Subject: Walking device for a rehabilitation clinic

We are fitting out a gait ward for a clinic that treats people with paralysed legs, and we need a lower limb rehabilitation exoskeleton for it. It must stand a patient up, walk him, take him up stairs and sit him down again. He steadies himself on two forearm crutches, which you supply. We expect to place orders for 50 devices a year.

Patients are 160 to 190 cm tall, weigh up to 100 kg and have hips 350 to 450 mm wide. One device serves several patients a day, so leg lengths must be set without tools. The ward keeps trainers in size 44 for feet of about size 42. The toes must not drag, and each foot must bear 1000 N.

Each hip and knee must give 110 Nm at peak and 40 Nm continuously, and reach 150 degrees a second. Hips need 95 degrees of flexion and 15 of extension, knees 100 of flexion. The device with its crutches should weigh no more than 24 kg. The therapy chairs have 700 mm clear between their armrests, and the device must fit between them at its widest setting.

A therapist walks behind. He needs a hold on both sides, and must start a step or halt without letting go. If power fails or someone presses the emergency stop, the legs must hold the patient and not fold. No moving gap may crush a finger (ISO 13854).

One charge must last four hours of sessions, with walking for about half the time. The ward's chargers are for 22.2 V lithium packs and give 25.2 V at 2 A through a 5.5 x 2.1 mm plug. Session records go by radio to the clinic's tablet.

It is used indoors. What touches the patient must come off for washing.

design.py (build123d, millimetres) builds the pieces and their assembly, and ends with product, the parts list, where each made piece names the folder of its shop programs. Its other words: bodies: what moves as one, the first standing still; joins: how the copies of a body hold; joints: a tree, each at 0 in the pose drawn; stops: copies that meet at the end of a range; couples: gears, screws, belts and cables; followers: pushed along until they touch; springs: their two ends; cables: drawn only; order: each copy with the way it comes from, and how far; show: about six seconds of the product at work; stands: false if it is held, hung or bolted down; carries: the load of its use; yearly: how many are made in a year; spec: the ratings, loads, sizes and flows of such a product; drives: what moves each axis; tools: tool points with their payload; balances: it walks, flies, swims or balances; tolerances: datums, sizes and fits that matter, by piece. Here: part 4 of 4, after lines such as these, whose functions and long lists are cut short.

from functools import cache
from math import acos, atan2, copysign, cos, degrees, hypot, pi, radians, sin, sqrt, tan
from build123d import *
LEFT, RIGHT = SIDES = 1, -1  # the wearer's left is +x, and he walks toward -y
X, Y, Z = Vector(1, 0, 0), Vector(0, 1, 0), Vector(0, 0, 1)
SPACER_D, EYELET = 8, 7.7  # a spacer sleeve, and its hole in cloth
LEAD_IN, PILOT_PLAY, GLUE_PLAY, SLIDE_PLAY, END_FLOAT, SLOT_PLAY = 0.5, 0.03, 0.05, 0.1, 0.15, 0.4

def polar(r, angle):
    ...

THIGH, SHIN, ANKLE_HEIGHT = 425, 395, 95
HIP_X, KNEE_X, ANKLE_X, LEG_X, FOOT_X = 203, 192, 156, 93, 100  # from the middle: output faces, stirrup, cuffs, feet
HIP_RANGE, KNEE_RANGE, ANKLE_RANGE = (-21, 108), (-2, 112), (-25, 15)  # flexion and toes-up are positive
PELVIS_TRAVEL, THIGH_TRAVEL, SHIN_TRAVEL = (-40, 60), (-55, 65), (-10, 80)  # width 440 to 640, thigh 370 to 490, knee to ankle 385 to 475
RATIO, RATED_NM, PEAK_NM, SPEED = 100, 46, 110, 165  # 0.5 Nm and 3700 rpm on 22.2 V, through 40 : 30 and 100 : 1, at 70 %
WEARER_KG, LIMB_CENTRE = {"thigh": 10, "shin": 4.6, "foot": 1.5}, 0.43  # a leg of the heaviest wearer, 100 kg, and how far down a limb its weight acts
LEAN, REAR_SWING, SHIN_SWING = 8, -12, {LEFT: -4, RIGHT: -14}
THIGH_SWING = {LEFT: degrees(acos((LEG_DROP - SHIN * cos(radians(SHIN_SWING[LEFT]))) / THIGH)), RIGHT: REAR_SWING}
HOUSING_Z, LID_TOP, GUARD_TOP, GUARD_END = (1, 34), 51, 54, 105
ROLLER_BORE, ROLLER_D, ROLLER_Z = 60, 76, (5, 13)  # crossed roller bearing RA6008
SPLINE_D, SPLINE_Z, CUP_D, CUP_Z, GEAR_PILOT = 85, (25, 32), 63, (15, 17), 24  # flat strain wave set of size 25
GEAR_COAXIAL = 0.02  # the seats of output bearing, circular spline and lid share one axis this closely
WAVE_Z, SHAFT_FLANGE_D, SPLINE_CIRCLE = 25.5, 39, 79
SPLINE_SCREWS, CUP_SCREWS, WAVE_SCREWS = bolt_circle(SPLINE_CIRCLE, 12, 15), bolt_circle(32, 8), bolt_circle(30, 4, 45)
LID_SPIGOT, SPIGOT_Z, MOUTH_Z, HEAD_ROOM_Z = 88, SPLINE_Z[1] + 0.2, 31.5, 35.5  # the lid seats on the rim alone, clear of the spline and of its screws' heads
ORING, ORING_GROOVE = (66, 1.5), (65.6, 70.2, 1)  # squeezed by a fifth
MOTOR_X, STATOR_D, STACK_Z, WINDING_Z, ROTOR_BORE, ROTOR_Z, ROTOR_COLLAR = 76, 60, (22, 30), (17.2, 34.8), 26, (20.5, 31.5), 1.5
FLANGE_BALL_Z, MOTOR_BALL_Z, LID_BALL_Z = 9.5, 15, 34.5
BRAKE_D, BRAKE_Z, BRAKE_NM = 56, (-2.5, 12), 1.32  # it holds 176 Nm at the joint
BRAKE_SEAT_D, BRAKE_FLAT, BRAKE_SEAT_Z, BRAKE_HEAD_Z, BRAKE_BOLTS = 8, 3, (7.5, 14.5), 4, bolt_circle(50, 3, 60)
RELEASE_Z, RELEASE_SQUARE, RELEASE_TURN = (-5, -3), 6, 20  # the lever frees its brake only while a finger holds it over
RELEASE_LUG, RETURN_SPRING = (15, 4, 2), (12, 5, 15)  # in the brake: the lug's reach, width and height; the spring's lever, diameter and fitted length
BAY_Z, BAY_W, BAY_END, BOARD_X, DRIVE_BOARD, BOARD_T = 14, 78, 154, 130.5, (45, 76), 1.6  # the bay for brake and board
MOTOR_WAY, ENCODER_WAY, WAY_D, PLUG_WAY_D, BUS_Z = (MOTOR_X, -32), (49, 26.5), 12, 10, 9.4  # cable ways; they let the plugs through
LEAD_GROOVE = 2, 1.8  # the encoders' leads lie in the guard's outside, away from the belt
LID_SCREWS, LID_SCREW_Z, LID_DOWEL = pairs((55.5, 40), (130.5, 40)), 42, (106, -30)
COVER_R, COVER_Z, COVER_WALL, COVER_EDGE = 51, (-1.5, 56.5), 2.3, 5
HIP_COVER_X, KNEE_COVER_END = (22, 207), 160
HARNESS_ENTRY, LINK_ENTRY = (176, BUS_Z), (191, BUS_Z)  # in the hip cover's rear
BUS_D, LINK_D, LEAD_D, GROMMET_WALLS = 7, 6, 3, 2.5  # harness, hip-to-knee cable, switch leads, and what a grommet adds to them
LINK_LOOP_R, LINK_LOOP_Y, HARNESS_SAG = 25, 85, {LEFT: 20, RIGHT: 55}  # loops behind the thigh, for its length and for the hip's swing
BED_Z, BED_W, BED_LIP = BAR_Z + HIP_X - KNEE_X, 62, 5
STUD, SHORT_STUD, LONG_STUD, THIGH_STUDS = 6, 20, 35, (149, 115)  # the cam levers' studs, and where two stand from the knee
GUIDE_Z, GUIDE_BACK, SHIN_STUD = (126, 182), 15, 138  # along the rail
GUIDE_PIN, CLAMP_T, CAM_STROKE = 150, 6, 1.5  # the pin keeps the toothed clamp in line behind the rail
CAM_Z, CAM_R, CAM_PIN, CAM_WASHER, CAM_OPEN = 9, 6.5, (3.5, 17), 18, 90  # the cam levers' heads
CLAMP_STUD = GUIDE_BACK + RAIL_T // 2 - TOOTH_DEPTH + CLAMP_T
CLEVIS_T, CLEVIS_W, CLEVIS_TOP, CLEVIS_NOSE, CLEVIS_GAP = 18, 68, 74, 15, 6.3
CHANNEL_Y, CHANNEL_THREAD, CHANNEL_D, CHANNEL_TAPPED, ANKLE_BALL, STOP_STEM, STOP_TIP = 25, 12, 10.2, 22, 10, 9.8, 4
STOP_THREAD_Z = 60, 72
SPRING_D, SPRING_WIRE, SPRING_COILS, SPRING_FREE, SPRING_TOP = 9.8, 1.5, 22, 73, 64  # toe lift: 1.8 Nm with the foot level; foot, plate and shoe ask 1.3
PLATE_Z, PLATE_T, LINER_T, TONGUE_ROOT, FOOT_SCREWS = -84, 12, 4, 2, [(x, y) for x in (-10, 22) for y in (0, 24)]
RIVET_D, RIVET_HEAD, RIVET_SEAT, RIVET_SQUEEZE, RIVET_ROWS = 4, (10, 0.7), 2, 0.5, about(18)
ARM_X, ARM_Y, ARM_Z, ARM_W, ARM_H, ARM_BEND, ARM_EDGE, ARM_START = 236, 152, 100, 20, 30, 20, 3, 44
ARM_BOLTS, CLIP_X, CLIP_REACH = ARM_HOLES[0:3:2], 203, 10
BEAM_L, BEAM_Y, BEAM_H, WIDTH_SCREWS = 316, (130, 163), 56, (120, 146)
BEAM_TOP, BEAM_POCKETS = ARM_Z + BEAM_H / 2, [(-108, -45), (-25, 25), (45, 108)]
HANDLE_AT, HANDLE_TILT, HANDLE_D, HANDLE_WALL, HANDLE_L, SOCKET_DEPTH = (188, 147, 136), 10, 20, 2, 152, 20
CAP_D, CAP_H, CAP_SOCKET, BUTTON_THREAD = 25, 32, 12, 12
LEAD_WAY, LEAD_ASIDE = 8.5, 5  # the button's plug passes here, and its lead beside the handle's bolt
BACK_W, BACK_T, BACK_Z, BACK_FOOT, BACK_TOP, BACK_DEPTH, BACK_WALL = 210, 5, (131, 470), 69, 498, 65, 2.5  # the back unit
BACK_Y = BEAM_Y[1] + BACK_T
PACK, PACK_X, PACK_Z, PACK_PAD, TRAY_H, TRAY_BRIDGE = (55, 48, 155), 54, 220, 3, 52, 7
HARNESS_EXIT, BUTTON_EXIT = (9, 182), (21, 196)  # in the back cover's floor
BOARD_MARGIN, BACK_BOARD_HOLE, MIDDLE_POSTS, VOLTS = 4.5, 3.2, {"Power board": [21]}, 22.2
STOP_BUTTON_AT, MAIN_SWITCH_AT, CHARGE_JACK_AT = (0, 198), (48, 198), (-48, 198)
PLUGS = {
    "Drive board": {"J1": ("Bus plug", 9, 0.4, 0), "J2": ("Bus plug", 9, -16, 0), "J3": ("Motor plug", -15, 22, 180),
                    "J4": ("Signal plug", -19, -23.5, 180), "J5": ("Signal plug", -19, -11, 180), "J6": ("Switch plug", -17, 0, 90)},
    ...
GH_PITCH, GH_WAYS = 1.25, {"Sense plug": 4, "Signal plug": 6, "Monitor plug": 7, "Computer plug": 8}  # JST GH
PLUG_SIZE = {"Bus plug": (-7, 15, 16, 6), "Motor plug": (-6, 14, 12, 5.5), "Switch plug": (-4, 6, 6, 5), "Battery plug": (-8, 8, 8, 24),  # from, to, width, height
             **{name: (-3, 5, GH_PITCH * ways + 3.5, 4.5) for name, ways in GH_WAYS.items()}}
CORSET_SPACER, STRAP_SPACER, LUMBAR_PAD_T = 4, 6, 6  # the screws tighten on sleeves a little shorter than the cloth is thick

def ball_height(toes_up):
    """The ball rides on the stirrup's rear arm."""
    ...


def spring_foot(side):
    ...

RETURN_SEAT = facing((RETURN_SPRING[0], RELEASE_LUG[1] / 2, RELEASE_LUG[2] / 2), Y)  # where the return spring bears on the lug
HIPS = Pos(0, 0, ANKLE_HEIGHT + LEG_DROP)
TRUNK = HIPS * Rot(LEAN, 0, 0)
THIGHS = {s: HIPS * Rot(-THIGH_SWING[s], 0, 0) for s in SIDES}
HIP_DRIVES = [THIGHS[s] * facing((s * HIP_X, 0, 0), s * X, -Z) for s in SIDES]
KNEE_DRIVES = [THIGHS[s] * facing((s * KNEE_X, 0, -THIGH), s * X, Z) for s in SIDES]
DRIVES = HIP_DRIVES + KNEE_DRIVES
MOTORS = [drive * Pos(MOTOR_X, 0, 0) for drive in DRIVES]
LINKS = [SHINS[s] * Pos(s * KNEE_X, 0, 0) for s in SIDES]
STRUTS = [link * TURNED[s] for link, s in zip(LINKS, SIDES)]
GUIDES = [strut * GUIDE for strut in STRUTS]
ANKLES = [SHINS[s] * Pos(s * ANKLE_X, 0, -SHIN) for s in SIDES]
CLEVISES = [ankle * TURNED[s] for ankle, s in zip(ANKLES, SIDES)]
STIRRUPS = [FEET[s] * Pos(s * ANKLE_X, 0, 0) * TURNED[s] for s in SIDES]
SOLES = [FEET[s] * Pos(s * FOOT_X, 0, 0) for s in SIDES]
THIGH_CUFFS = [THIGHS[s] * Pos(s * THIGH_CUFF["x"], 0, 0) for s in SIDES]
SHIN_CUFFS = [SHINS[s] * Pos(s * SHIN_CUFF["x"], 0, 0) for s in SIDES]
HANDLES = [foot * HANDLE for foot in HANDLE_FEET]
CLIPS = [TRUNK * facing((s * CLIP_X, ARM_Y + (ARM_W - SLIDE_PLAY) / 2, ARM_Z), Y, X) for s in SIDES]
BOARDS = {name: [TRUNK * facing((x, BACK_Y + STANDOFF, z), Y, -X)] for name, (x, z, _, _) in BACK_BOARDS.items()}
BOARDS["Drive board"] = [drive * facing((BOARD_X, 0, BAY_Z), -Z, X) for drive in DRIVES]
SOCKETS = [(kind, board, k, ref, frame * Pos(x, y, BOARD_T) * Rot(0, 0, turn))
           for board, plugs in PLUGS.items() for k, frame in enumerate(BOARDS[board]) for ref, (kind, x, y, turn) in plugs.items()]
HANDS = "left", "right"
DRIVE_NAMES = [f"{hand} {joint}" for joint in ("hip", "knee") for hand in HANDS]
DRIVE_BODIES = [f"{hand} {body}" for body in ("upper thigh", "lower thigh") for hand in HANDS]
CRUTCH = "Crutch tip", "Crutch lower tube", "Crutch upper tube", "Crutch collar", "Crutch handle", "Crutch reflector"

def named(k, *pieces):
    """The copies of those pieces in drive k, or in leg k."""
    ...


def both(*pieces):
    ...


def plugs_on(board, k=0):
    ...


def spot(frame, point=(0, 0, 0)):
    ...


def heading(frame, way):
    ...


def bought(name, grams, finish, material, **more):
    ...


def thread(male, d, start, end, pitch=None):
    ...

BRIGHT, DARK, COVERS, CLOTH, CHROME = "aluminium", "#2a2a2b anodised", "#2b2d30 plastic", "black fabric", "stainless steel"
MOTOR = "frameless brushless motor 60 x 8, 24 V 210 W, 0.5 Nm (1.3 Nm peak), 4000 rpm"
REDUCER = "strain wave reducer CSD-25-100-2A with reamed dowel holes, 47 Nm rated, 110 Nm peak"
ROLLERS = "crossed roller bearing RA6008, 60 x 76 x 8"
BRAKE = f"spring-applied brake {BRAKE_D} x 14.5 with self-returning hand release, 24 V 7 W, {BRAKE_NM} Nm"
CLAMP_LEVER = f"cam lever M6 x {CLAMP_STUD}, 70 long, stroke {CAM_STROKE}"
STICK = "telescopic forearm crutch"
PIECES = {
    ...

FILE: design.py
    **{name: {"bought": size} for name, size in {
        "Link dowel": "ISO2338 5x14", "Lid dowel": "ISO2338 4x10", "Flexspline dowel": "ISO2338 4x8", "Spline dowel": "ISO2338 3x12", "Guide pin": "ISO2338 6x20",
        "Lid O-ring": f"ORING {ORING[0]}x{ORING[1]}", "Joint magnet": "MAGNET 4x3", "Motor magnet": "MAGNET 4x3", "Computer standoff": "STANDOFF M2.5x10",
        "Ankle nut": "ISO7040 M8", "Handle nut": "ISO7040 M5", "Width washer": "ISO7089 M8", "Ankle ball": "BALL 10",
        "Standoff": "STANDOFF M3x10", "Cover insert": "INSERT M4x6", "Main switch": "SWITCH rocker", "Charge jack": "JACK 5.5x2.1", "Charge jack nut": "ISO4035 M8x1"}.items()},
    "Motor stator": bought(MOTOR, 105, "copper", "steel"),
    "Motor rotor": bought(MOTOR, 35, "steel", "steel"),
    "Circular spline": bought(REDUCER, 115, "steel", "steel"),
    "Flexspline": bought(REDUCER, 35, "steel", "steel"),
    "Wave generator": bought(REDUCER, 90, "steel", "steel", threads=[thread(False, 3, (x, y, SPLINE_Z[1]), (x, y, WAVE_Z)) for x, y in WAVE_SCREWS]),
    "Output bearing inner": bought(ROLLERS, 42, "steel", "steel"),
    "Output bearing outer": bought(ROLLERS, 48, "steel", "steel"),
    "Brake magnet": bought(BRAKE, 140, "blackened steel", "steel"),
    "Brake disc": bought(BRAKE, 20, "steel", "steel"),
    "Brake return spring": bought(BRAKE, 0.7, "steel", "spring steel"),
    "Brake cam": bought(BRAKE, 5, "steel", "steel", threads=[thread(False, 4, (0, 0, RELEASE_Z[0] + 0.1), (0, 0, BRAKE_HEAD_Z - 1))]),
    "Lip seal": bought("rotary shaft lip seal 65 x 72 x 3.5 NBR", 5, "black rubber", "rubber NBR"),
    "Input pulley": bought("timing pulley 3MGT, 40 teeth, bore 10 with keyway", 16, BRIGHT, "aluminium"),
    "Motor pulley": bought("timing pulley 3MGT, 30 teeth, bore 10 with keyway", 8, BRIGHT, "aluminium"),
    "Belt": bought("timing belt 258-3MGT-6, pitch 3", 4, "black rubber", "rubber CR"),
    "Pulley key": bought("parallel key DIN 6885 A 3 x 3 x 6", 0.3, "steel", "steel"),
    "Circlip": bought("circlip DIN 471 10 x 1", 0.4, "blackened steel", "spring steel", flexible=True),
    **{f"{place} encoder": bought("absolute magnetic encoder module 20 mm, 14 bit SSI, 5 V 0.1 W", 2, "green plastic", "FR4") for place in ("Joint", "Motor")},
    "Bus plug": bought("keyed connector XT30 (2+4), right-angle socket and plug, 15 A (30 A peak)", 4, "yellow plastic", "PA6"),
    "Motor plug": bought("keyed connector MR30, right-angle socket and plug, 15 A (30 A peak)", 3, "yellow plastic", "PA6"),
    "Battery plug": bought("keyed connector XT60, upright socket and plug, 30 A (60 A peak)", 7, "yellow plastic", "PA6"),
    **{name: bought(f"keyed connector JST GH, {ways} way, socket and plug, 1 A", 0.5, "white plastic", "PA6") for name, ways in GH_WAYS.items()},
    "Switch plug": bought("keyed connector JST PH, 2 way, socket and plug, 2 A", 0.4, "white plastic", "PA6"),
    "Battery": bought("lithium polymer battery pack 6S, 22.2 V 6.2 Ah, with protection board and thermistor", 860, "#1f5fb8 plastic", "lithium cells"),
    "Computer": bought("single-board computer 85 x 56 in Raspberry Pi format, with Wi-Fi and Bluetooth, 5 V 4 W", 55, "green plastic", "FR4"),
    "Emergency stop": bought("emergency stop button 16 mm, latching, normally closed, 30 V 2 A", 23, "red plastic", "PA6", threads=[thread(True, 16, (0, 0, 0), (0, 0, -10), 1)]),
    "Emergency stop nut": bought("panel nut M16 x 1", 2, "black plastic", "PA6", threads=[thread(False, 16, (0, 0, 0), (0, 0, 4), 1)]),
    "Handle button": bought("push button 12 mm, momentary, 24 V 1 A", 7, CHROME, "stainless steel", threads=[thread(True, BUTTON_THREAD, (0, 0, 0), (0, 0, -14), 1)]),
    "Handle grip": bought("foam rubber grip 20 x 27 x 118", 14, "black rubber", "foam"),
    **{name: bought(f"cam lever M6 x {stud}, 70 long", 42, "#3a3836 paint", "steel", threads=[thread(True, STUD, (0, 0, 0), (0, 0, -stud))])
       for name, stud in (("Thigh cam lever", SHORT_STUD), ("Cuff cam lever", LONG_STUD))},
    "Shin cam lever": bought(CLAMP_LEVER, 28, "#3a3836 paint", "steel"),
    "Shin lever washer": bought(CLAMP_LEVER, 4, "#3a3836 paint", "steel"),
    "Shin lever stud": bought(CLAMP_LEVER, 12, "steel", "steel", threads=[thread(True, STUD, (0, 0, -5), (0, 0, -CLAMP_STUD))]),
    "Ankle pin": bought("low-head shoulder screw 10 x 15, M8, hardened and ground", 17, "blackened steel", "steel", threads=[thread(True, 8, (0, 0, -CLEVIS_T), (0, 0, -CLEVIS_T - 12))]),
    "Stop pin": bought("dowel pin ISO 8734 6 x 18, hardened and ground", 4, "steel", "bearing steel 100Cr6"),
    "Ankle washer": bought("shim washer DIN 988 10 x 16 x 1", 1, CHROME, "stainless steel"),
    **{f"{place} washer": bought("large washer ISO 7093 M5", 1.5, CHROME, "stainless steel") for place in ("Strap", "Web")},
    **{name: bought(f"spacer sleeve 5.3 x {SPACER_D} x {length}", 0.4, BRIGHT, "aluminium") for name, length in (("Corset spacer", CORSET_SPACER), ("Strap spacer", STRAP_SPACER))},
    **{f"{place} grommet": bought(f"split strain-relief grommet for {d} mm cable, hole {d + GROMMET_WALLS}", 0.5, "black rubber", "rubber EPDM")
       for place, d in (("Harness", BUS_D), ("Entry", BUS_D), ("Link", LINK_D), ("Knee", LINK_D), ("Button lead", LEAD_D))},
    "Cable clip": bought("nylon P-clip for 7 mm cable", 1, "black plastic", "PA6"),
    **{f"{limb} {piece}": bought(f"cam buckle with {lever} lever for 38 mm webbing, 1.5 kN", *more) for limb, lever in (("Thigh", "open"), ("Shin", "closed"))
       for piece, *more in (("buckle", 15, "#d8dadc paint", "aluminium"), ("buckle base", 12, "blackened steel", "steel"))},
    "Strap loop": bought("loop with chafe for 38 mm strap", 9, CHROME, "stainless steel"),
    "Strap chafe": bought("loop with chafe for 38 mm strap", 1.5, "black plastic", "PA6"),
    "Corset ring": bought("loop with chafe for 25 mm strap", 3, CHROME, "stainless steel"),
    "Corset chafe": bought("loop with chafe for 25 mm strap", 0.6, "black plastic", "PA6"),
    **{f"{place} rivet": bought(f"tubular rivet {RIVET_D} x {length} with flat heads of {RIVET_HEAD[0]}", 1, "blackened steel", "steel", set=True) for length, places in (
        (5, ["Thigh buckle", "Shin buckle"]), (6, ["Strap chafe"]), (7, ["Thigh strap", "Shin strap"]), (9, ["Corset"]), (12, ["Shoulder", "Thigh hoop"]), (15, ["Shin hoop"])) for place in places},
    "Ladder buckle": bought("ladder buckle 25 mm", 6, "#8b8f94 plastic", "acetal (POM)"),
    **{f"Shoe sole {hand}": bought(f"{hand} trainer, size 44", 190, "#a9aaa4 rubber", "foam", prop=True) for hand in HANDS},
    **{f"Shoe upper {hand}": bought(f"{hand} trainer, size 44", 120, "#23272e fabric", "fabric", prop=True) for hand in HANDS},
    "Crutch tip": bought(STICK, 35, "#6f7b80 rubber", "rubber"),
    "Crutch lower tube": bought(STICK, 80, "#1b8fb5 paint", "aluminium"),
    "Crutch upper tube": bought(STICK, 135, "#1b8fb5 paint", "aluminium"),
    "Crutch collar": bought(STICK, 5, "#6f7b80 plastic", "PP"),
    "Crutch handle": bought(STICK, 230, "#1f56a8 plastic", "PP"),
    "Crutch reflector": bought(STICK, 1, "#d42a36 plastic", "acrylic"),
}
PIECES["Ankle stop"]["threads"] = [thread(True, CHANNEL_THREAD, *[(0, 0, z) for z in STOP_THREAD_Z])]
PIECES["Lower shin"]["threads"] = [thread(False, CHANNEL_THREAD, (0, s * CHANNEL_Y, CLEVIS_TOP), (0, s * CHANNEL_Y, CLEVIS_TOP - CHANNEL_TAPPED)) for s in SIDES]

CASE = ("Drive housing", "Output bearing outer", "Bearing retainer", "Lip seal", "Retainer screw", "Stop pin", "Circular spline", "Motor bearing outer", "Lid bearing outer",
        "Motor stator", "Drive lid", "Lid O-ring", "Lid dowel", "Spline dowel", "Spline screw", "Lid screw", "Belt", "Belt guard", "Joint encoder", "Motor encoder", "Encoder screw",
        "Guard screw", "Grease plug", "Drive board", "Drive board screw", "Brake magnet", "Brake return spring", "Brake screw",
        "Idler eccentric", "Idler screw", "Idler bearing inner", "Idler bearing outer")
OUTPUT = ("Output flange", "Output bearing inner", "Seal sleeve", "Link dowel", "Link screw", "Flexspline", "Flexspline dowel", "Flexspline screw",
          "Flange bearing outer", "Encoder pin", "Joint magnet")
FITTINGS = {"thigh": ("Thigh buckle base", "Thigh buckle", "Strap loop", "Strap chafe"), "shin": ("Shin buckle base", "Shin buckle")}
RIVETS = {"thigh": ("Thigh buckle rivet", "Strap chafe rivet"), "shin": ("Shin buckle rivet",)}
CUFF = {limb: (*[f"{limb.title()} {piece}" for piece in ("hoop", "hoop rivet", "shell", "cuff screw", "pad", "strap rivet")], *FITTINGS[limb], *RIVETS[limb],
               *[f"{row} {limb} {strap}" for row in ("Upper", "Lower") for strap in ("strap", "buckle strap")]) for limb in FITTINGS}
ON_BOTH_SHAFTS = "Lid bearing inner", "Pulley key", "Circlip"

bodies = {"back": ["Pelvis beam-1"]}
joints, stops, couples, drives, followers, springs, cables = [], [], [], [], [], [], []
joins = [*[[name, "Back plate-1", "press"] for name in named(0, "Standoff", "Computer standoff")], *[[name, "Back cover-1", "press"] for name in named(0, "Cover insert")],
         *[[name, "Back plate-1", "glue"] for name in ["Back pad-1", *both("Battery pad")]], *[[f"Battery pad-{k + 2}", f"Battery-{k}", "glue"] for k in (1, 2)],
         ["Lumbar pad-1", "Lumbar plate-1", "glue"], ["Main switch-1", "Button panel-1", "snap"],
         *[[strap, "Corset-1", "sew"] for strap in both("Corset strap")], *[[*pair, "stake"] for pair in zip(both("Strap chafe rivet"), both("Strap chafe"))],
         *[[name, f"{board}-{k + 1}", "solder"] for board in PLUGS for k in range(len(BOARDS[board])) for name in plugs_on(board, k)]]

for k, (s, hand) in enumerate(zip(SIDES, HANDS)):
    arm, upper, lower, shin, clamp, cam, rail, foot, ball = (
        f"{hand} {body}" for body in ("pelvis arm", "upper thigh", "lower thigh", "upper shin", "rail clamp", "shin lever", "lower shin", "foot", "ankle ball"))
    bodies[arm] = named(k, "Pelvis arm", "Hip bracket", "Arm bolt", "Cable clip", "Clip screw", *OUTPUT)
    bodies[upper] = named(k, *CASE, "Hip cover", "Hip cover screw", "Hip panel", "Hip panel screw", "Entry grommet", "Link grommet", "Thigh bar", "Bar screw") + plugs_on("Drive board", k)
    bodies[lower] = named(k + 2, *CASE) + plugs_on("Drive board", k + 2) + named(
        k, "Slide bed", "Bed screw", "Thigh cam lever", "Knee cover", "Knee cover screw", "Knee grommet", "Knee panel", "Knee panel screw", "Thigh carrier", "Carrier screw", *CUFF["thigh"])
    bodies[shin] = named(k + 2, *OUTPUT) + named(k, "Knee link", "Shin strut", "Shin bolt", "Shin carrier", "Cuff cam lever", "Shin lever washer", "Guide pin", *CUFF["shin"])
    bodies[clamp] = named(k, "Rail clamp", "Shin lever stud")
    bodies[cam] = named(k, "Shin cam lever")
    bodies[rail] = named(k, "Lower shin", "Ankle pin", "Ankle nut", "Ankle washer", "Ankle pad", "Ankle stop", "Spring screw")
    bodies[foot] = named(k, "Stirrup", "Ankle bush", "Foot plate", "Foot screw", "Foot liner", "Shoe sole", "Shoe upper")
    bodies[ball] = named(k, "Ankle ball", "Ankle spring")
    hip_range, knee_range, ankle_range = ([end - drawn for end in ends] for ends, drawn in
                                          ((HIP_RANGE, THIGH_SWING[s] + LEAN), (KNEE_RANGE, THIGH_SWING[s] - SHIN_SWING[s]), (ANKLE_RANGE, -SHIN_SWING[s])))
    ball_z = ball_height(-SHIN_SWING[s])
    joints += [
        {"name": f"{hand} pelvis width", "type": "slide", "on": "back", "moves": arm, "at": spot(TRUNK, (s * WIDTH_SCREWS[0], ARM_Y, ARM_Z)), "axis": [s, 0, 0],
         "range": PELVIS_TRAVEL, "holds_by": [named(k, "Width washer")[0], *named(k, "Pelvis arm")]},
        {"name": f"{hand} hip", "type": "hinge", "on": arm, "moves": upper, "at": spot(HIP_DRIVES[k]), "axis": [-1, 0, 0], "range": hip_range},
        {"name": f"{hand} thigh length", "type": "slide", "on": upper, "moves": lower, "at": spot(KNEE_DRIVES[k], (THIGH_STUDS[0], 0, BED_Z)), "axis": heading(THIGHS[s], -Z),
         "range": THIGH_TRAVEL, "holds_by": [named(k, "Thigh cam lever")[0], *named(k, "Thigh bar")]},
        {"name": f"{hand} knee", "type": "hinge", "on": lower, "moves": shin, "at": spot(KNEE_DRIVES[k]), "axis": [1, 0, 0], "range": knee_range},
        {"name": clamp, "type": "slide", "on": shin, "moves": clamp, "at": spot(GUIDES[k], (0, 0, SHIN_STUD)), "axis": heading(GUIDES[k], -X),
         "range": [0, CAM_STROKE], "after": {cam: CAM_OPEN}, "holds_by": named(k, "Shin cam lever", "Shin lever washer")},
        {"name": cam, "type": "hinge", "on": clamp, "moves": cam, "at": spot(GUIDES[k], (GUIDE_BACK + CAM_Z + CAM_STROKE, 0, SHIN_STUD)), "axis": heading(GUIDES[k], -Y),
         "range": [0, CAM_OPEN], "holds_by": named(k, "Shin cam lever", "Shin lever washer")},
        {"name": f"{hand} shin length", "type": "slide", "on": shin, "moves": rail, "at": spot(GUIDES[k], (0, 0, SHIN_STUD)), "axis": heading(GUIDES[k], -Z),
         "range": SHIN_TRAVEL, "after": {cam: CAM_OPEN, clamp: CAM_STROKE}, "holds_by": named(k, "Rail clamp", "Lower shin")},
        {"name": f"{hand} ankle", "type": "hinge", "on": rail, "moves": foot, "at": spot(ANKLES[k]), "axis": [-1, 0, 0], "range": ankle_range,
         "holds_by": named(k, "Ankle ball", "Stirrup")},  # it keeps no setting: the spring lifts the toes, and the wearer's foot moves it
        {"name": f"{hand} ankle plunger", "type": "slide", "on": rail, "moves": ball, "at": spot(ANKLES[k], (0, CHANNEL_Y, ball_z)), "axis": heading(ANKLES[k], Z),
         "range": [ball_height(end) - ball_z for end in ANKLE_RANGE[::-1]]},
    ]
    hip_pins, knee_pins = named(k, "Stop pin")[::s], named(k + 2, "Stop pin")[::s]
    stops += [
        *[{"joint": f"{hand} hip", "at": end, "between": [pin, *named(k, "Hip bracket")]} for end, pin in zip(hip_range, hip_pins)],
        *[{"joint": f"{hand} knee", "at": end, "between": [pin, *named(k, "Knee link")]} for end, pin in zip(knee_range, knee_pins)],
        *[{"joint": f"{hand} ankle", "at": end, "between": named(k, "Stirrup", piece)} for end, piece in zip(ankle_range, ("Lower shin", "Ankle stop"))],
        *[{"joint": f"{hand} pelvis width", "at": end, "between": [bolt, *named(k, "Pelvis arm")]} for end, bolt in zip(PELVIS_TRAVEL[::-1], named(k, "Width screw"))],
        *[{"joint": f"{hand} thigh length", "at": end, "between": [lever, *named(k, "Thigh bar")]} for end, lever in zip(THIGH_TRAVEL, named(k, "Thigh cam lever"))],
        *[{"joint": f"{hand} shin length", "at": end, "between": named(k, piece, "Lower shin")} for end, piece in zip(SHIN_TRAVEL, ("Shin lever stud", "Guide pin"))],
        {"joint": clamp, "at": 0, "between": named(k, "Rail clamp", "Lower shin")}, {"joint": clamp, "at": CAM_STROKE, "between": named(k, "Shin cam lever", "Shin lever washer")},
        *[{"joint": cam, "at": end, "between": named(k, "Shin cam lever", "Shin lever stud")} for end in (0, CAM_OPEN)],
    ]
    followers.append({"joint": f"{hand} ankle plunger", "between": named(k, "Ankle ball", "Stirrup"), "toward": -1})
    springs.append({"copy": named(k, "Ankle spring")[0], "from": [ball, spot(ANKLES[k], (0, CHANNEL_Y, spring_foot(s)))], "to": [rail, spot(ANKLES[k], (0, CHANNEL_Y, SPRING_TOP))]})
    joins += [[*named(k, a, b), how] for a, b, how in (
        ("Ankle bush", "Stirrup", "glue"), ("Foot liner", "Foot plate", "glue"), ("Handle cap", "Handle tube", "glue"), ("Handle grip", "Handle tube", "press"),
        ("Thigh pad", "Thigh shell", "glue"), ("Shin pad", "Shin shell", "glue"), ("Ankle pad", "Lower shin", "glue"), ("Guide pin", "Shin strut", "press"))]

for k, (name, body) in enumerate(zip(DRIVE_NAMES, DRIVE_BODIES)):
    on_input, on_rotor = zip(*[named(k, piece) for piece in ON_BOTH_SHAFTS])
    bodies[f"{name} input"] = [*named(k, "Input shaft", "Wave generator", "Wave screw", "Flange bearing inner", "Input pulley"), *on_input]
    bodies[f"{name} rotor"] = [*named(k, "Rotor shaft", "Motor rotor", "Motor bearing inner", "Motor pulley", "Motor magnet", "Brake disc"), *on_rotor]
    bodies[f"{name} release"] = named(k, "Brake cam", "Release lever", "Release screw")
    joints += [{"name": f"{name} {shaft}", "type": "hinge", "on": body, "moves": f"{name} {shaft}", "at": spot(frame, (0, 0, LID_BALL_Z)), "axis": [1, 0, 0]}
               for shaft, frame in (("input", DRIVES[k]), ("rotor", MOTORS[k]))]
    joints.append({"name": f"{name} release", "type": "hinge", "on": body, "moves": f"{name} release", "at": spot(MOTORS[k]), "axis": heading(MOTORS[k], Z), "range": [0, RELEASE_TURN]})
    stops += [{"joint": f"{name} release", "at": end, "between": named(k, "Brake cam", "Brake magnet")} for end in (0, RELEASE_TURN)]
    springs.append({"copy": named(k, "Brake return spring")[0], "from": [f"{name} release", spot(MOTORS[k] * RETURN_SEAT)], "to": [body, spot(MOTORS[k] * RETURN_SEAT, (0, 0, RETURN_SPRING[2]))]})
    couples += [{"follows": f"{name} input", "drive": name, "ratio": -RATIO, "between": named(k, "Wave generator", "Flexspline"), "unit": True},
                {"follows": f"{name} rotor", "drive": f"{name} input", "between": named(k, "Motor pulley", "Input pulley"), "belt": named(k, "Belt")[0]}]
    drives.append({"joint": name, "by": named(k, "Motor stator", "Motor rotor"), "rated": RATED_NM, "peak": PEAK_NM, "speed": SPEED, "brake": True})
    joins += [[*named(k, a, b), how] for a, b, how in (
        ("Motor stator", "Drive housing", "glue"), ("Motor rotor", "Rotor shaft", "glue"), ("Motor magnet", "Rotor shaft", "glue"), ("Joint magnet", "Encoder pin", "glue"),
        ("Encoder pin", "Output flange", "glue"), ("Link dowel", "Output flange", "press"), ("Lid dowel", "Drive housing", "press"), ("Lip seal", "Bearing retainer", "press"),
        ("Seal sleeve", "Output flange", "glue"), ("Idler bearing inner", "Idler eccentric", "press"))]
    joins += [[pin, *named(k, seat), "press"] for pins, seat in (("Stop pin", "Drive housing"), ("Spline dowel", "Drive housing"), ("Flexspline dowel", "Output flange")) for pin in named(k, pins)]


def cable(d, finish, *runs):
    """Each run is a body, a frame on it, and the points with their headings in that frame."""
    cables.append({"d": d, "finish": finish, "through": [[body, spot(frame, point), heading(frame, way)] for body, frame, *points in runs for point, way in points]})


def plugged(body, board, k, ref, leaving=1, aside=0):
    """The run at a plug, leaving it (1) or entering it (-1)."""
    kind, frame = next((kind, frame) for kind, *key, frame in SOCKETS if key == [board, k, ref])
    _, end, _, height = PLUG_SIZE[kind]
    return (body, frame, ((aside, 0, height), leaving * Z) if kind == "Battery plug" else ((end, aside, height / 2), leaving * X))


# Rails and what they feed
#   22.2 V packs: two of 6.2 Ah, each through 3.3 mm2 leads, an XT60 (J1, J2) and a 30 A fuse; the controller reads each one's volts and thermistor (J10, J11)
#   25.2 V 2 A charge: from the jack (J7) through a fuse and a diode to each pack; a charger that is plugged in holds the stop line and the bus off
#   22.2 V drive bus, 2.9 A walking, 24 A rising from a chair and 48 A peak: from each pack through its own 40 A relay (K1, K2), the second closed only when their volts match
#   In series with each relay are transistors that the stop line holds on; at each start the controller proves both by the volts between and behind them (J12)
#   Relay K3 charges the bus through a fused resistor before they close; dropped, it drains the bus the same way
#   Legs: J3 (left) and J4 (right), each behind a 20 A fuse, 2.5 mm2 with a CAN pair and the stop line; the link cable, of the same cores, goes on from each hip board to its knee board
#   22.2 V logic rail, 0.5 A: from the packs through diodes, a fuse and the main switch (J5); to the controller by J8, the packs' signals by J9
#   5 V 1 A and 3.3 V 0.1 A: made on the controller board for itself and the computer (J2); each drive board makes its own 5 V and 3.3 V from the bus
#   22.2 V stop line, 0.3 A walking and 1.1 A as the brakes lift: from the logic rail through the emergency stop (J6), which also feeds K1 to K3 and is read by the controller
#   It alone feeds the brakes' coils and the 12 V of the gate drivers, so a stop closes the brakes and takes the torque off whatever the firmware or a generating motor does
#   Each motor, 10 A and 24 A peak: three half bridges on its drive board, J3; it draws 12 A of the bus at most, which gives peak torque up to 75 degrees a second
#   Each drive's absolute encoders: joint J4, motor J5; its brake, J6, lifts with 0.27 A and is held at half the volts; at each start the motor tries it, and one that slips bars walking
#   Run time: 3.7 A walking, and 0.6 A standing or sitting on closed brakes; 80 % of the 12.4 Ah last 4 h of sessions with 60 % walking, or 2.7 h of walking without a pause
#   Handle buttons (step, halt): controller inputs J3 (left) and J4 (right)
SHEATH = "black rubber"
for k, body in enumerate(DRIVE_BODIES):
    (mx, my), (ex, ey), in_groove, past_brake = MOTOR_WAY, ENCODER_WAY, GUARD_TOP - LEAD_GROOVE[1] / 2, (BAY_W + BRAKE_D) / 4
    for aside, colour in ((-2, "red"), (0, "yellow"), (2, "blue")):
        cable(1.8, f"{colour} plastic", (body, DRIVES[k], ((mx + aside, my + 4.5, BAY_Z + 6), -Y), ((mx + aside, -past_brake, BAY_Z), -Z), ((mx + 9, -past_brake, BAY_Z - 8 + aside), X)),
              plugged(body, "Drive board", k, "J3", -1, 1.7 * aside))
    for x, aside, ref in ((0, 1, "J4"), (MOTOR_X, -1, "J5")):
        start, end = Vector(x, 0, in_groove), Vector(ex - aside, ey, in_groove)
        way = (end - start).normalized()
        cable(1.5, "grey plastic", (body, DRIVES[k], ((x, 0, LID_TOP), way + Z), (start + 5 * way, way), (end - 5 * way, way), (end - 5 * Z, -Z), ((ex - aside, ey, BAY_Z), -Z),
                                    ((ex + 14, past_brake + aside, BAY_Z - 7), X), ((MOTOR_X + 10, past_brake + aside, BAY_Z - 6), X), ((MOTOR_X + 22, 25 + 3 * aside, BAY_Z - 5), X - Y)),
              plugged(body, "Drive board", k, ref, -1))
    cable(2, SHEATH, (body, MOTORS[k], ((*polar(BRAKE_D / 2, -28), BAY_Z - 6), X)), plugged(body, "Drive board", k, "J6", -1))
for k, (s, hand) in enumerate(zip(SIDES, HANDS)):
    upper, lower, (entry_x, entry_z), low = DRIVE_BODIES[k], DRIVE_BODIES[k + 2], HARNESS_ENTRY, BACK_Z[0]
    (hx, hy), (bx, by), pack_top = HARNESS_EXIT, BUTTON_EXIT, PACK_Z + PACK[2] / 2
    cable(BUS_D, SHEATH, plugged("back", "Power board", 0, ("J3", "J4")[k]),
          ("back", TRUNK, ((s * hx, hy, pack_top - 10), -Z), ((s * hx, hy, low + 10), -Z), ((s * hx, hy, low - 10), -Z), ((s * 60, hy, ARM_Z - 38), s * X)),
          (f"{hand} pelvis arm", CLIPS[k], *[((s * x, CLIP_REACH, BUS_D / 2 + 1), s * X) for x in (-5, 5)]),
          (f"{hand} pelvis arm", TRUNK, ((s * ARM_X, ARM_Y + 10, ARM_Z - 50), (0, -0.2, -1))),
          (upper, HIP_DRIVES[k], ((entry_x + HARNESS_SAG[s], s * (COVER_R + 80), ARM_X - HIP_X), -s * Y), *[((entry_x, s * (COVER_R + out), entry_z), -s * Y) for out in (8, -6)]),
          plugged(upper, "Drive board", k, ("J2", "J1")[k], -1))
    loop = [((LINK_ENTRY[0] + u * LINK_LOOP_R, s * y, entry_z), way) for u, y, way in (
        (0, COVER_R - 6, s * Y), (0, LINK_LOOP_Y, s * Y), (1, LINK_LOOP_Y + LINK_LOOP_R, X), (2, LINK_LOOP_Y, -s * Y))]
    cable(LINK_D, SHEATH, plugged(upper, "Drive board", k, ("J1", "J2")[k]), (upper, HIP_DRIVES[k], *loop),
          (lower, KNEE_DRIVES[k], ((KNEE_COVER_END + LINK_LOOP_R, -s * LINK_LOOP_R, BUS_Z), s * Y), ((KNEE_COVER_END + 2, 0, BUS_Z), -X)), plugged(lower, "Drive board", k + 2, "J1", -1))
    lead_x = s * PLUGS["Power board"]["J2"][1]
    for aside, colour in ((-3.6, "red"), (3.6, "black")):
        cable(4, f"{colour} rubber", ("back", TRUNK, ((lead_x - aside, BACK_Y + 46, pack_top), Z), ((lead_x - aside, BACK_Y + 48, pack_top + 20), Z)),
              plugged("back", "Power board", 0, ("J1", "J2")[k], -1, aside))
    cable(1.5, "grey plastic", ("back", TRUNK, ((s * PACK_X, BACK_Y + 24, pack_top), Z), ((s * PACK_X, BACK_Y + 24, pack_top + 5), Z)), plugged("back", "Power board", 0, ("J10", "J11")[k], -1))
    cable(LEAD_D, SHEATH, ("back", HANDLES[k], ((0, 0, HANDLE_L - CAP_SOCKET + CAP_H - 14), -Z), ((LEAD_ASIDE, 0, SOCKET_DEPTH), -Z), ((LEAD_ASIDE, 0, -6), -Z)),
          ("back", TRUNK, ((s * (HANDLE_AT[0] + 2), BEAM_Y[1] - 4, BEAM_TOP - 10), Y), ((s * (HANDLE_AT[0] - 20), by, BEAM_TOP - 10), -s * X), ((s * (bx + 16), by, BEAM_TOP - 16), -s * X),
           ((s * bx, by, low - 3), Z), ((s * bx, by, low + 3), Z), ((s * bx, by + 2, pack_top), Z), ((s * bx, by + 18, pack_top + 50), Z)), plugged("back", "Controller board", 0, ("J3", "J4")[k], -1))
for (x, y), depth, ref in ((MAIN_SWITCH_AT, 17.1, "J5"), (STOP_BUTTON_AT, 28, "J6"), (CHARGE_JACK_AT, 13, "J7")):
    cable(LEAD_D, SHEATH, ("back", TRUNK, ((x, y, BACK_Z[1] - depth), -Z), ((x, y - 6, BACK_Z[1] - 62), -Z)), plugged("back", "Power board", 0, ref, -1))
for ref, other in (("J8", "J1"), ("J9", "J5"), ("J12", "J6")):
    cable(1.5, "grey plastic", plugged("back", "Power board", 0, ref), plugged("back", "Controller board", 0, other, -1))
cable(1.5, "grey plastic", plugged("back", "Controller board", 0, "J2"), ("back", BOARDS["Computer"][0], ((40, 6, BOARD_T + 2.25), -X)))


def step(names, frame=None, way=Z, travel=60, **more):
    return {"put": names, **({"from": heading(frame, way), "travel": travel} if frame else {}), **more}


def steps(k, frame, way, *pieces, travel=60):
    """One step for each piece, or tuple of pieces, of drive or leg k."""
    return [step(named(k, *piece) if isinstance(piece, tuple) else named(k, piece), frame, way, travel) for piece in pieces]


def group(name, inner, frame, way=Z, travel=60):
    """Built aside, then put in as one."""
    return [{"group": name, "steps": inner}, step([f"@{name}"], frame, way, travel)]


def races(place):
    return f"{place} bearing inner", f"{place} bearing outer"


def board_group(board, k=0):
    frame = BOARDS[board][k]
    return group(f"{board.lower()} {k + 1}", [step(named(k, board)), step(plugs_on(board, k), frame)], frame)


def drive_steps(k):
    name, d = DRIVE_NAMES[k], DRIVES[k]
    return [
        step(named(k, "Drive housing")),
        *group(f"{name} flange", [step(named(k, "Output flange")), *steps(k, d, -Z, races("Output"), "Seal sleeve", "Link dowel", "Encoder pin"),
                                  *steps(k, d, Z, races("Flange"), "Flexspline dowel", "Joint magnet")], d, -Z),
        *group(f"{name} retainer", [step(named(k, "Bearing retainer")), *steps(k, d, -Z, "Lip seal")], d, -Z),
        *steps(k, d, -Z, "Retainer screw", "Stop pin"),
        *steps(k, d, Z, "Flexspline", "Flexspline screw", "Spline dowel", "Circular spline", "Spline screw"),
        *group(f"{name} input shaft", [step(named(k, "Input shaft")), *steps(k, d, -Z, "Wave generator"), *steps(k, d, Z, "Wave screw")], d),
        *steps(k, d, Z, "Motor stator", races("Motor")),
        *group(f"{name} rotor shaft", [step(named(k, "Rotor shaft")), *steps(k, d, -Z, "Motor rotor"), *steps(k, d, Z, "Motor magnet")], d),
        *steps(k, d, Z, races("Lid"), "Lid dowel"),
        *steps(k, d, X, "Pulley key", travel=10),
        *group(f"{name} lid", [step(named(k, "Drive lid")), *steps(k, d, -Z, "Lid O-ring")], d),
        *steps(k, d, Z, "Lid screw", "Input pulley", "Belt", "Motor pulley", "Circlip"),
        *group(f"{name} idler", [step(named(k, "Idler eccentric")), *steps(k, d, -Z, races("Idler"))], d), *steps(k, d, Z, "Idler screw"),
        *group(f"{name} encoders", [step(named(k, "Belt guard")), *steps(k, d, -Z, ("Joint encoder", "Motor encoder"), "Encoder screw")], d),
        *steps(k, d, Z, "Guard screw"),
        *[step([grease], d, s * Y, 20) for grease, s in zip(named(k, "Grease plug"), SIDES)],
        *steps(k, d, -Z, ("Brake magnet", "Brake disc", "Brake cam", "Brake return spring"), "Brake screw"),
        *board_group("Drive board", k),
        *steps(k, d, -Z, "Drive board screw"),
    ]


def cuff_steps(k, limb, frame):
    """Hoop, straps and buckles are riveted to the shell; the long straps are led through their buckles."""
    name, rows = limb.title(), (f"Upper {limb}", f"Lower {limb}")
    return [step(named(k, f"{name} hoop")), *steps(k, frame, -Y, f"{name} shell", travel=100), *steps(k, frame, -Y, f"{name} hoop rivet", travel=20),
            step(named(k, *[f"{row} buckle strap" for row in rows]), in_place="threaded"), *steps(k, frame, Vector(-0.5 * SIDES[k], -1, 0), FITTINGS[limb], RIVETS[limb]),
            step(named(k, *[f"{row} strap" for row in rows]), in_place="threaded"), *steps(k, frame, -Y, f"{name} strap rivet", travel=20)]

def leg_steps(k):
    hand, s, hip, knee, link, ankle = HANDS[k], SIDES[k], HIP_DRIVES[k], KNEE_DRIVES[k], LINKS[k], ANKLES[k]
    cover_screws = named(k, "Hip cover screw")
    foot = [step(named(k, "Stirrup")), *steps(k, STIRRUPS[k], X, "Ankle bush"), *steps(k, SOLES[k], -Z, "Foot plate", "Foot screw"), *steps(k, SOLES[k], Z, "Foot liner", travel=100)]
    lower_shin = [step(named(k, "Lower shin")), *group(f"{hand} foot plate", foot, ankle, -Z), *steps(k, ankle, -Y, "Ankle washer"),
                  *steps(k, CLEVISES[k], -X, "Ankle pin"), *steps(k, CLEVISES[k], X, "Ankle nut"), *steps(k, CLEVISES[k], -X, "Ankle pad"),
                  *steps(k, ankle, Z, "Ankle ball", "Ankle spring", "Spring screw", "Ankle stop", travel=80)]
    knee_unit = [
        *drive_steps(k + 2), *steps(k, knee, Z, "Slide bed", "Bed screw"),
        *steps(k, knee, Z, "Knee cover", "Knee cover screw", travel=70), *steps(k, knee, X, "Knee grommet", travel=15),
        *steps(k, knee, -Z, "Knee panel", "Knee panel screw", "Thigh carrier", "Carrier screw", "Knee link"), *steps(k + 2, knee, -Z, "Link screw", "Release lever", "Release screw"),
        *steps(k, link, -Z, "Shin strut"), *steps(k, link, -Y, "Shin bolt"), *steps(k, GUIDES[k], -X, "Guide pin"),
        *group(f"{hand} ankle unit", lower_shin, GUIDES[k], -X, 40), *steps(k, GUIDES[k], -X, "Rail clamp"), *steps(k, GUIDES[k], X, ("Shin cam lever", "Shin lever stud", "Shin lever washer")),
        *steps(k, link, Y, "Shin carrier"), *steps(k, STRUTS[k], X, "Cuff cam lever"),
        *group(f"{hand} shin cuff", cuff_steps(k, "shin", link), STRUTS[k], -X), *steps(k, STRUTS[k], -X, "Shin cuff screw", travel=45),
        *group(f"{hand} thigh cuff", cuff_steps(k, "thigh", THIGH_CUFFS[k]), knee, -Z, 30), *steps(k, knee, -Z, "Thigh cuff screw", travel=30),
    ]
    return [
        *drive_steps(k), *steps(k, hip, Z, "Thigh bar", "Bar screw"),
        *group(f"{hand} knee unit", knee_unit, knee, -Z), *steps(k, knee, Z, "Thigh cam lever"),
        # The knee unit comes with its link cable; that and the harness are plugged into the hip's board before its cover goes on
        *steps(k, hip, Z, "Hip cover"), *steps(k, hip, s * Y, ("Entry grommet", "Link grommet")), step(cover_screws[:5], hip, Y), step(cover_screws[5:], hip, -Y),
        *steps(k, hip, -Z, "Hip panel", "Hip panel screw", "Release lever", "Release screw", "Hip bracket", "Link screw"),
        *steps(k, SHIN_CUFFS[k], Z, "Shin pad", travel=140), *steps(k, THIGH_CUFFS[k], Z, "Thigh pad", travel=170),
        step(named(k, "Shoe sole", "Shoe upper"), in_place="tied"),
    ]


order = [
    step(["Pelvis beam-1"]),
    *[step(both(piece), TRUNK, Y, 170) for piece in ("Pelvis arm", "Width washer", "Width screw")],
    *group("back plate", [step(["Back plate-1"]), *steps(0, TRUNK, -Y, "Standoff", "Computer standoff")], TRUNK, Y),
    *steps(0, TRUNK, Y, "Beam screw"), *board_group("Power board"), *board_group("Controller board"), *steps(0, TRUNK, Y, "Board screw", "Computer", "Computer screw"),
    *steps(0, TRUNK, Y, "Button panel", "Button panel screw"), *steps(0, TRUNK, Z, "Emergency stop", "Main switch", "Charge jack"),
    *steps(0, TRUNK, -Z, "Emergency stop nut", "Charge jack nut", travel=30),
    *steps(0, TRUNK, Y, "Battery tray"), *[step(names, TRUNK, Y) for names in (both("Battery pad"), both("Battery"), ["Battery pad-3", "Battery pad-4"], both("Battery bar"))],
    *steps(0, TRUNK, Y, "Battery bar screw"),
]
for k, (s, hand) in enumerate(zip(SIDES, HANDS)):
    order += [
        *steps(k, TRUNK, Z, "Handle foot", "Handle foot screw"), *steps(k, HANDLES[k], Z, "Handle tube", "Handle grip", "Handle cap", "Handle button", travel=150),
        *steps(k, TRUNK, -Y, "Handle bolt"), *steps(k, TRUNK, Y, "Handle nut"),
        *group(f"{hand} leg", leg_steps(k), TRUNK, -Z, 40), *steps(k, TRUNK, s * X, "Arm bolt"), *steps(k, TRUNK, Y, "Cable clip", "Clip screw"),
    ]
order += [  # harnesses and button leads are plugged in, and the stop circuit is tested, before the back is closed
    *group("back cover", [step(["Back cover-1"]), *steps(0, TRUNK, -Y, "Cover insert")], TRUNK, Y, 80), step(both("Harness grommet", "Button lead grommet"), TRUNK, -Z),
    *steps(0, TRUNK, -Y, "Back cover screw", "Back pad"),
]
for k in (0, 1):
    order += [
        *steps(k, TRUNK, -Y, "Shoulder strap", "Strap spacer", "Strap washer", "Strap screw", travel=25), *steps(k, TRUNK, Z, "Ladder buckle", "Shoulder rivet"),
        step(named(k, "Shoulder web"), in_place="threaded"), *steps(k, TRUNK, Y, "Web washer", "Web screw"),
    ]
flap = [step(["Corset flap-1"]), step(both("Corset ring", "Corset chafe"), TRUNK, -Y), step(both("Corset rivet"), TRUNK, -Y)]
order += [
    *group("corset", [step(["Corset-1"]), *group("corset flap", flap, TRUNK, -Y), step(both("Corset strap"), in_place="threaded")], TRUNK, -Y, 250),
    *steps(0, TRUNK, -Y, "Corset spacer", "Lumbar plate", "Corset screw", "Lumbar pad"), *[step(named(k, *CRUTCH), HIPS, s * X, 200) for k, s in enumerate(SIDES)],
]


def posture(seconds, *legs):
    """For each leg the swing of thigh and shin from plumb, and the lift of the toes from level."""
    move = {}
    for hand, s, (thigh, shin, toes) in zip(HANDS, SIDES, legs):
        hip, shin_turn = thigh - THIGH_SWING[s], shin - SHIN_SWING[s]
        move |= {f"{hand} hip": round(hip, 2), f"{hand} knee": round(hip - shin_turn, 2), f"{hand} ankle": toes - shin_turn}
    return {"move": move, "seconds": seconds}


AHEAD, BEHIND = ((THIGH_SWING[s], SHIN_SWING[s], 0) for s in SIDES)
LOADED, OVER, LIFTED, REACHING, STAIR = (14, -13, 0), (12, -14, 0), (28, -38, -23), (36, -4, 4), (75, -10, 0)
show = [posture(0.7, LOADED, LIFTED), posture(0.4, OVER, REACHING), posture(0.6, BEHIND, AHEAD),
        posture(0.7, LIFTED, LOADED), posture(0.4, REACHING, OVER), posture(0.6, AHEAD, BEHIND),
        posture(0.6, LOADED, LIFTED), posture(0.8, LOADED, STAIR), posture(0.7, LOADED, LIFTED), posture(0.6, AHEAD, BEHIND)]

product = {
    "name": "Lower limb rehabilitation exoskeleton",
    "yearly": 50,
    "pieces": PIECES, "bodies": bodies, "joins": joins, "joints": joints, "stops": stops, "couples": couples, "followers": followers, "springs": springs,
    "drives": drives, "cables": cables, "order": order, "show": show,
    "tools": [{"on": named(k, piece)[0], "at": spot(frames[k], point), "payload_kg": WEARER_KG[limb]} for k in (0, 1) for limb, piece, frames, point in (
        ("thigh", "Thigh hoop", THIGH_CUFFS, (0, 0, -LIMB_CENTRE * THIGH)), ("shin", "Shin hoop", SHIN_CUFFS, (0, 0, -LIMB_CENTRE * SHIN)),
        ("foot", "Foot plate", SOLES, (0, -50, PLATE_Z / 2)))],  # the payload is the wearer's legs
    "balances": True,  # it walks, but it is the wearer who keeps the balance, with the crutches
    "stands": False,  # it is worn, and the wearer holds the crutches
    "carries": [{"on": both("Foot liner"), "newtons": 1000}],
    "tolerances": {
        "Drive housing": {"datums": [[BOARD_X, 0, HOUSING_Z[1]], [ROLLER_D / 2, 0, sum(ROLLER_Z) / 2], [*LID_DOWEL, MOUTH_Z]],
                          "features": [{"at": [d / 2, 0, sum(z) / 2], "size": "H7", "position": GEAR_COAXIAL} for d, z in ((SPLINE_D, SPLINE_Z), (LID_SPIGOT, (MOUTH_Z, HOUSING_Z[1])))]},
        "Drive lid": {"features": [{"at": [(LID_SPIGOT - PILOT_PLAY) / 2, 0, (SPIGOT_Z + HOUSING_Z[1]) / 2], "size": "js7", "position": GEAR_COAXIAL}]}},
    "spec": {"grams": 24000, "volts": VOLTS, "run_hours": 4,
             "loads": [{"joint": name, "newton_metres": PEAK_NM} for name in DRIVE_NAMES]},
}
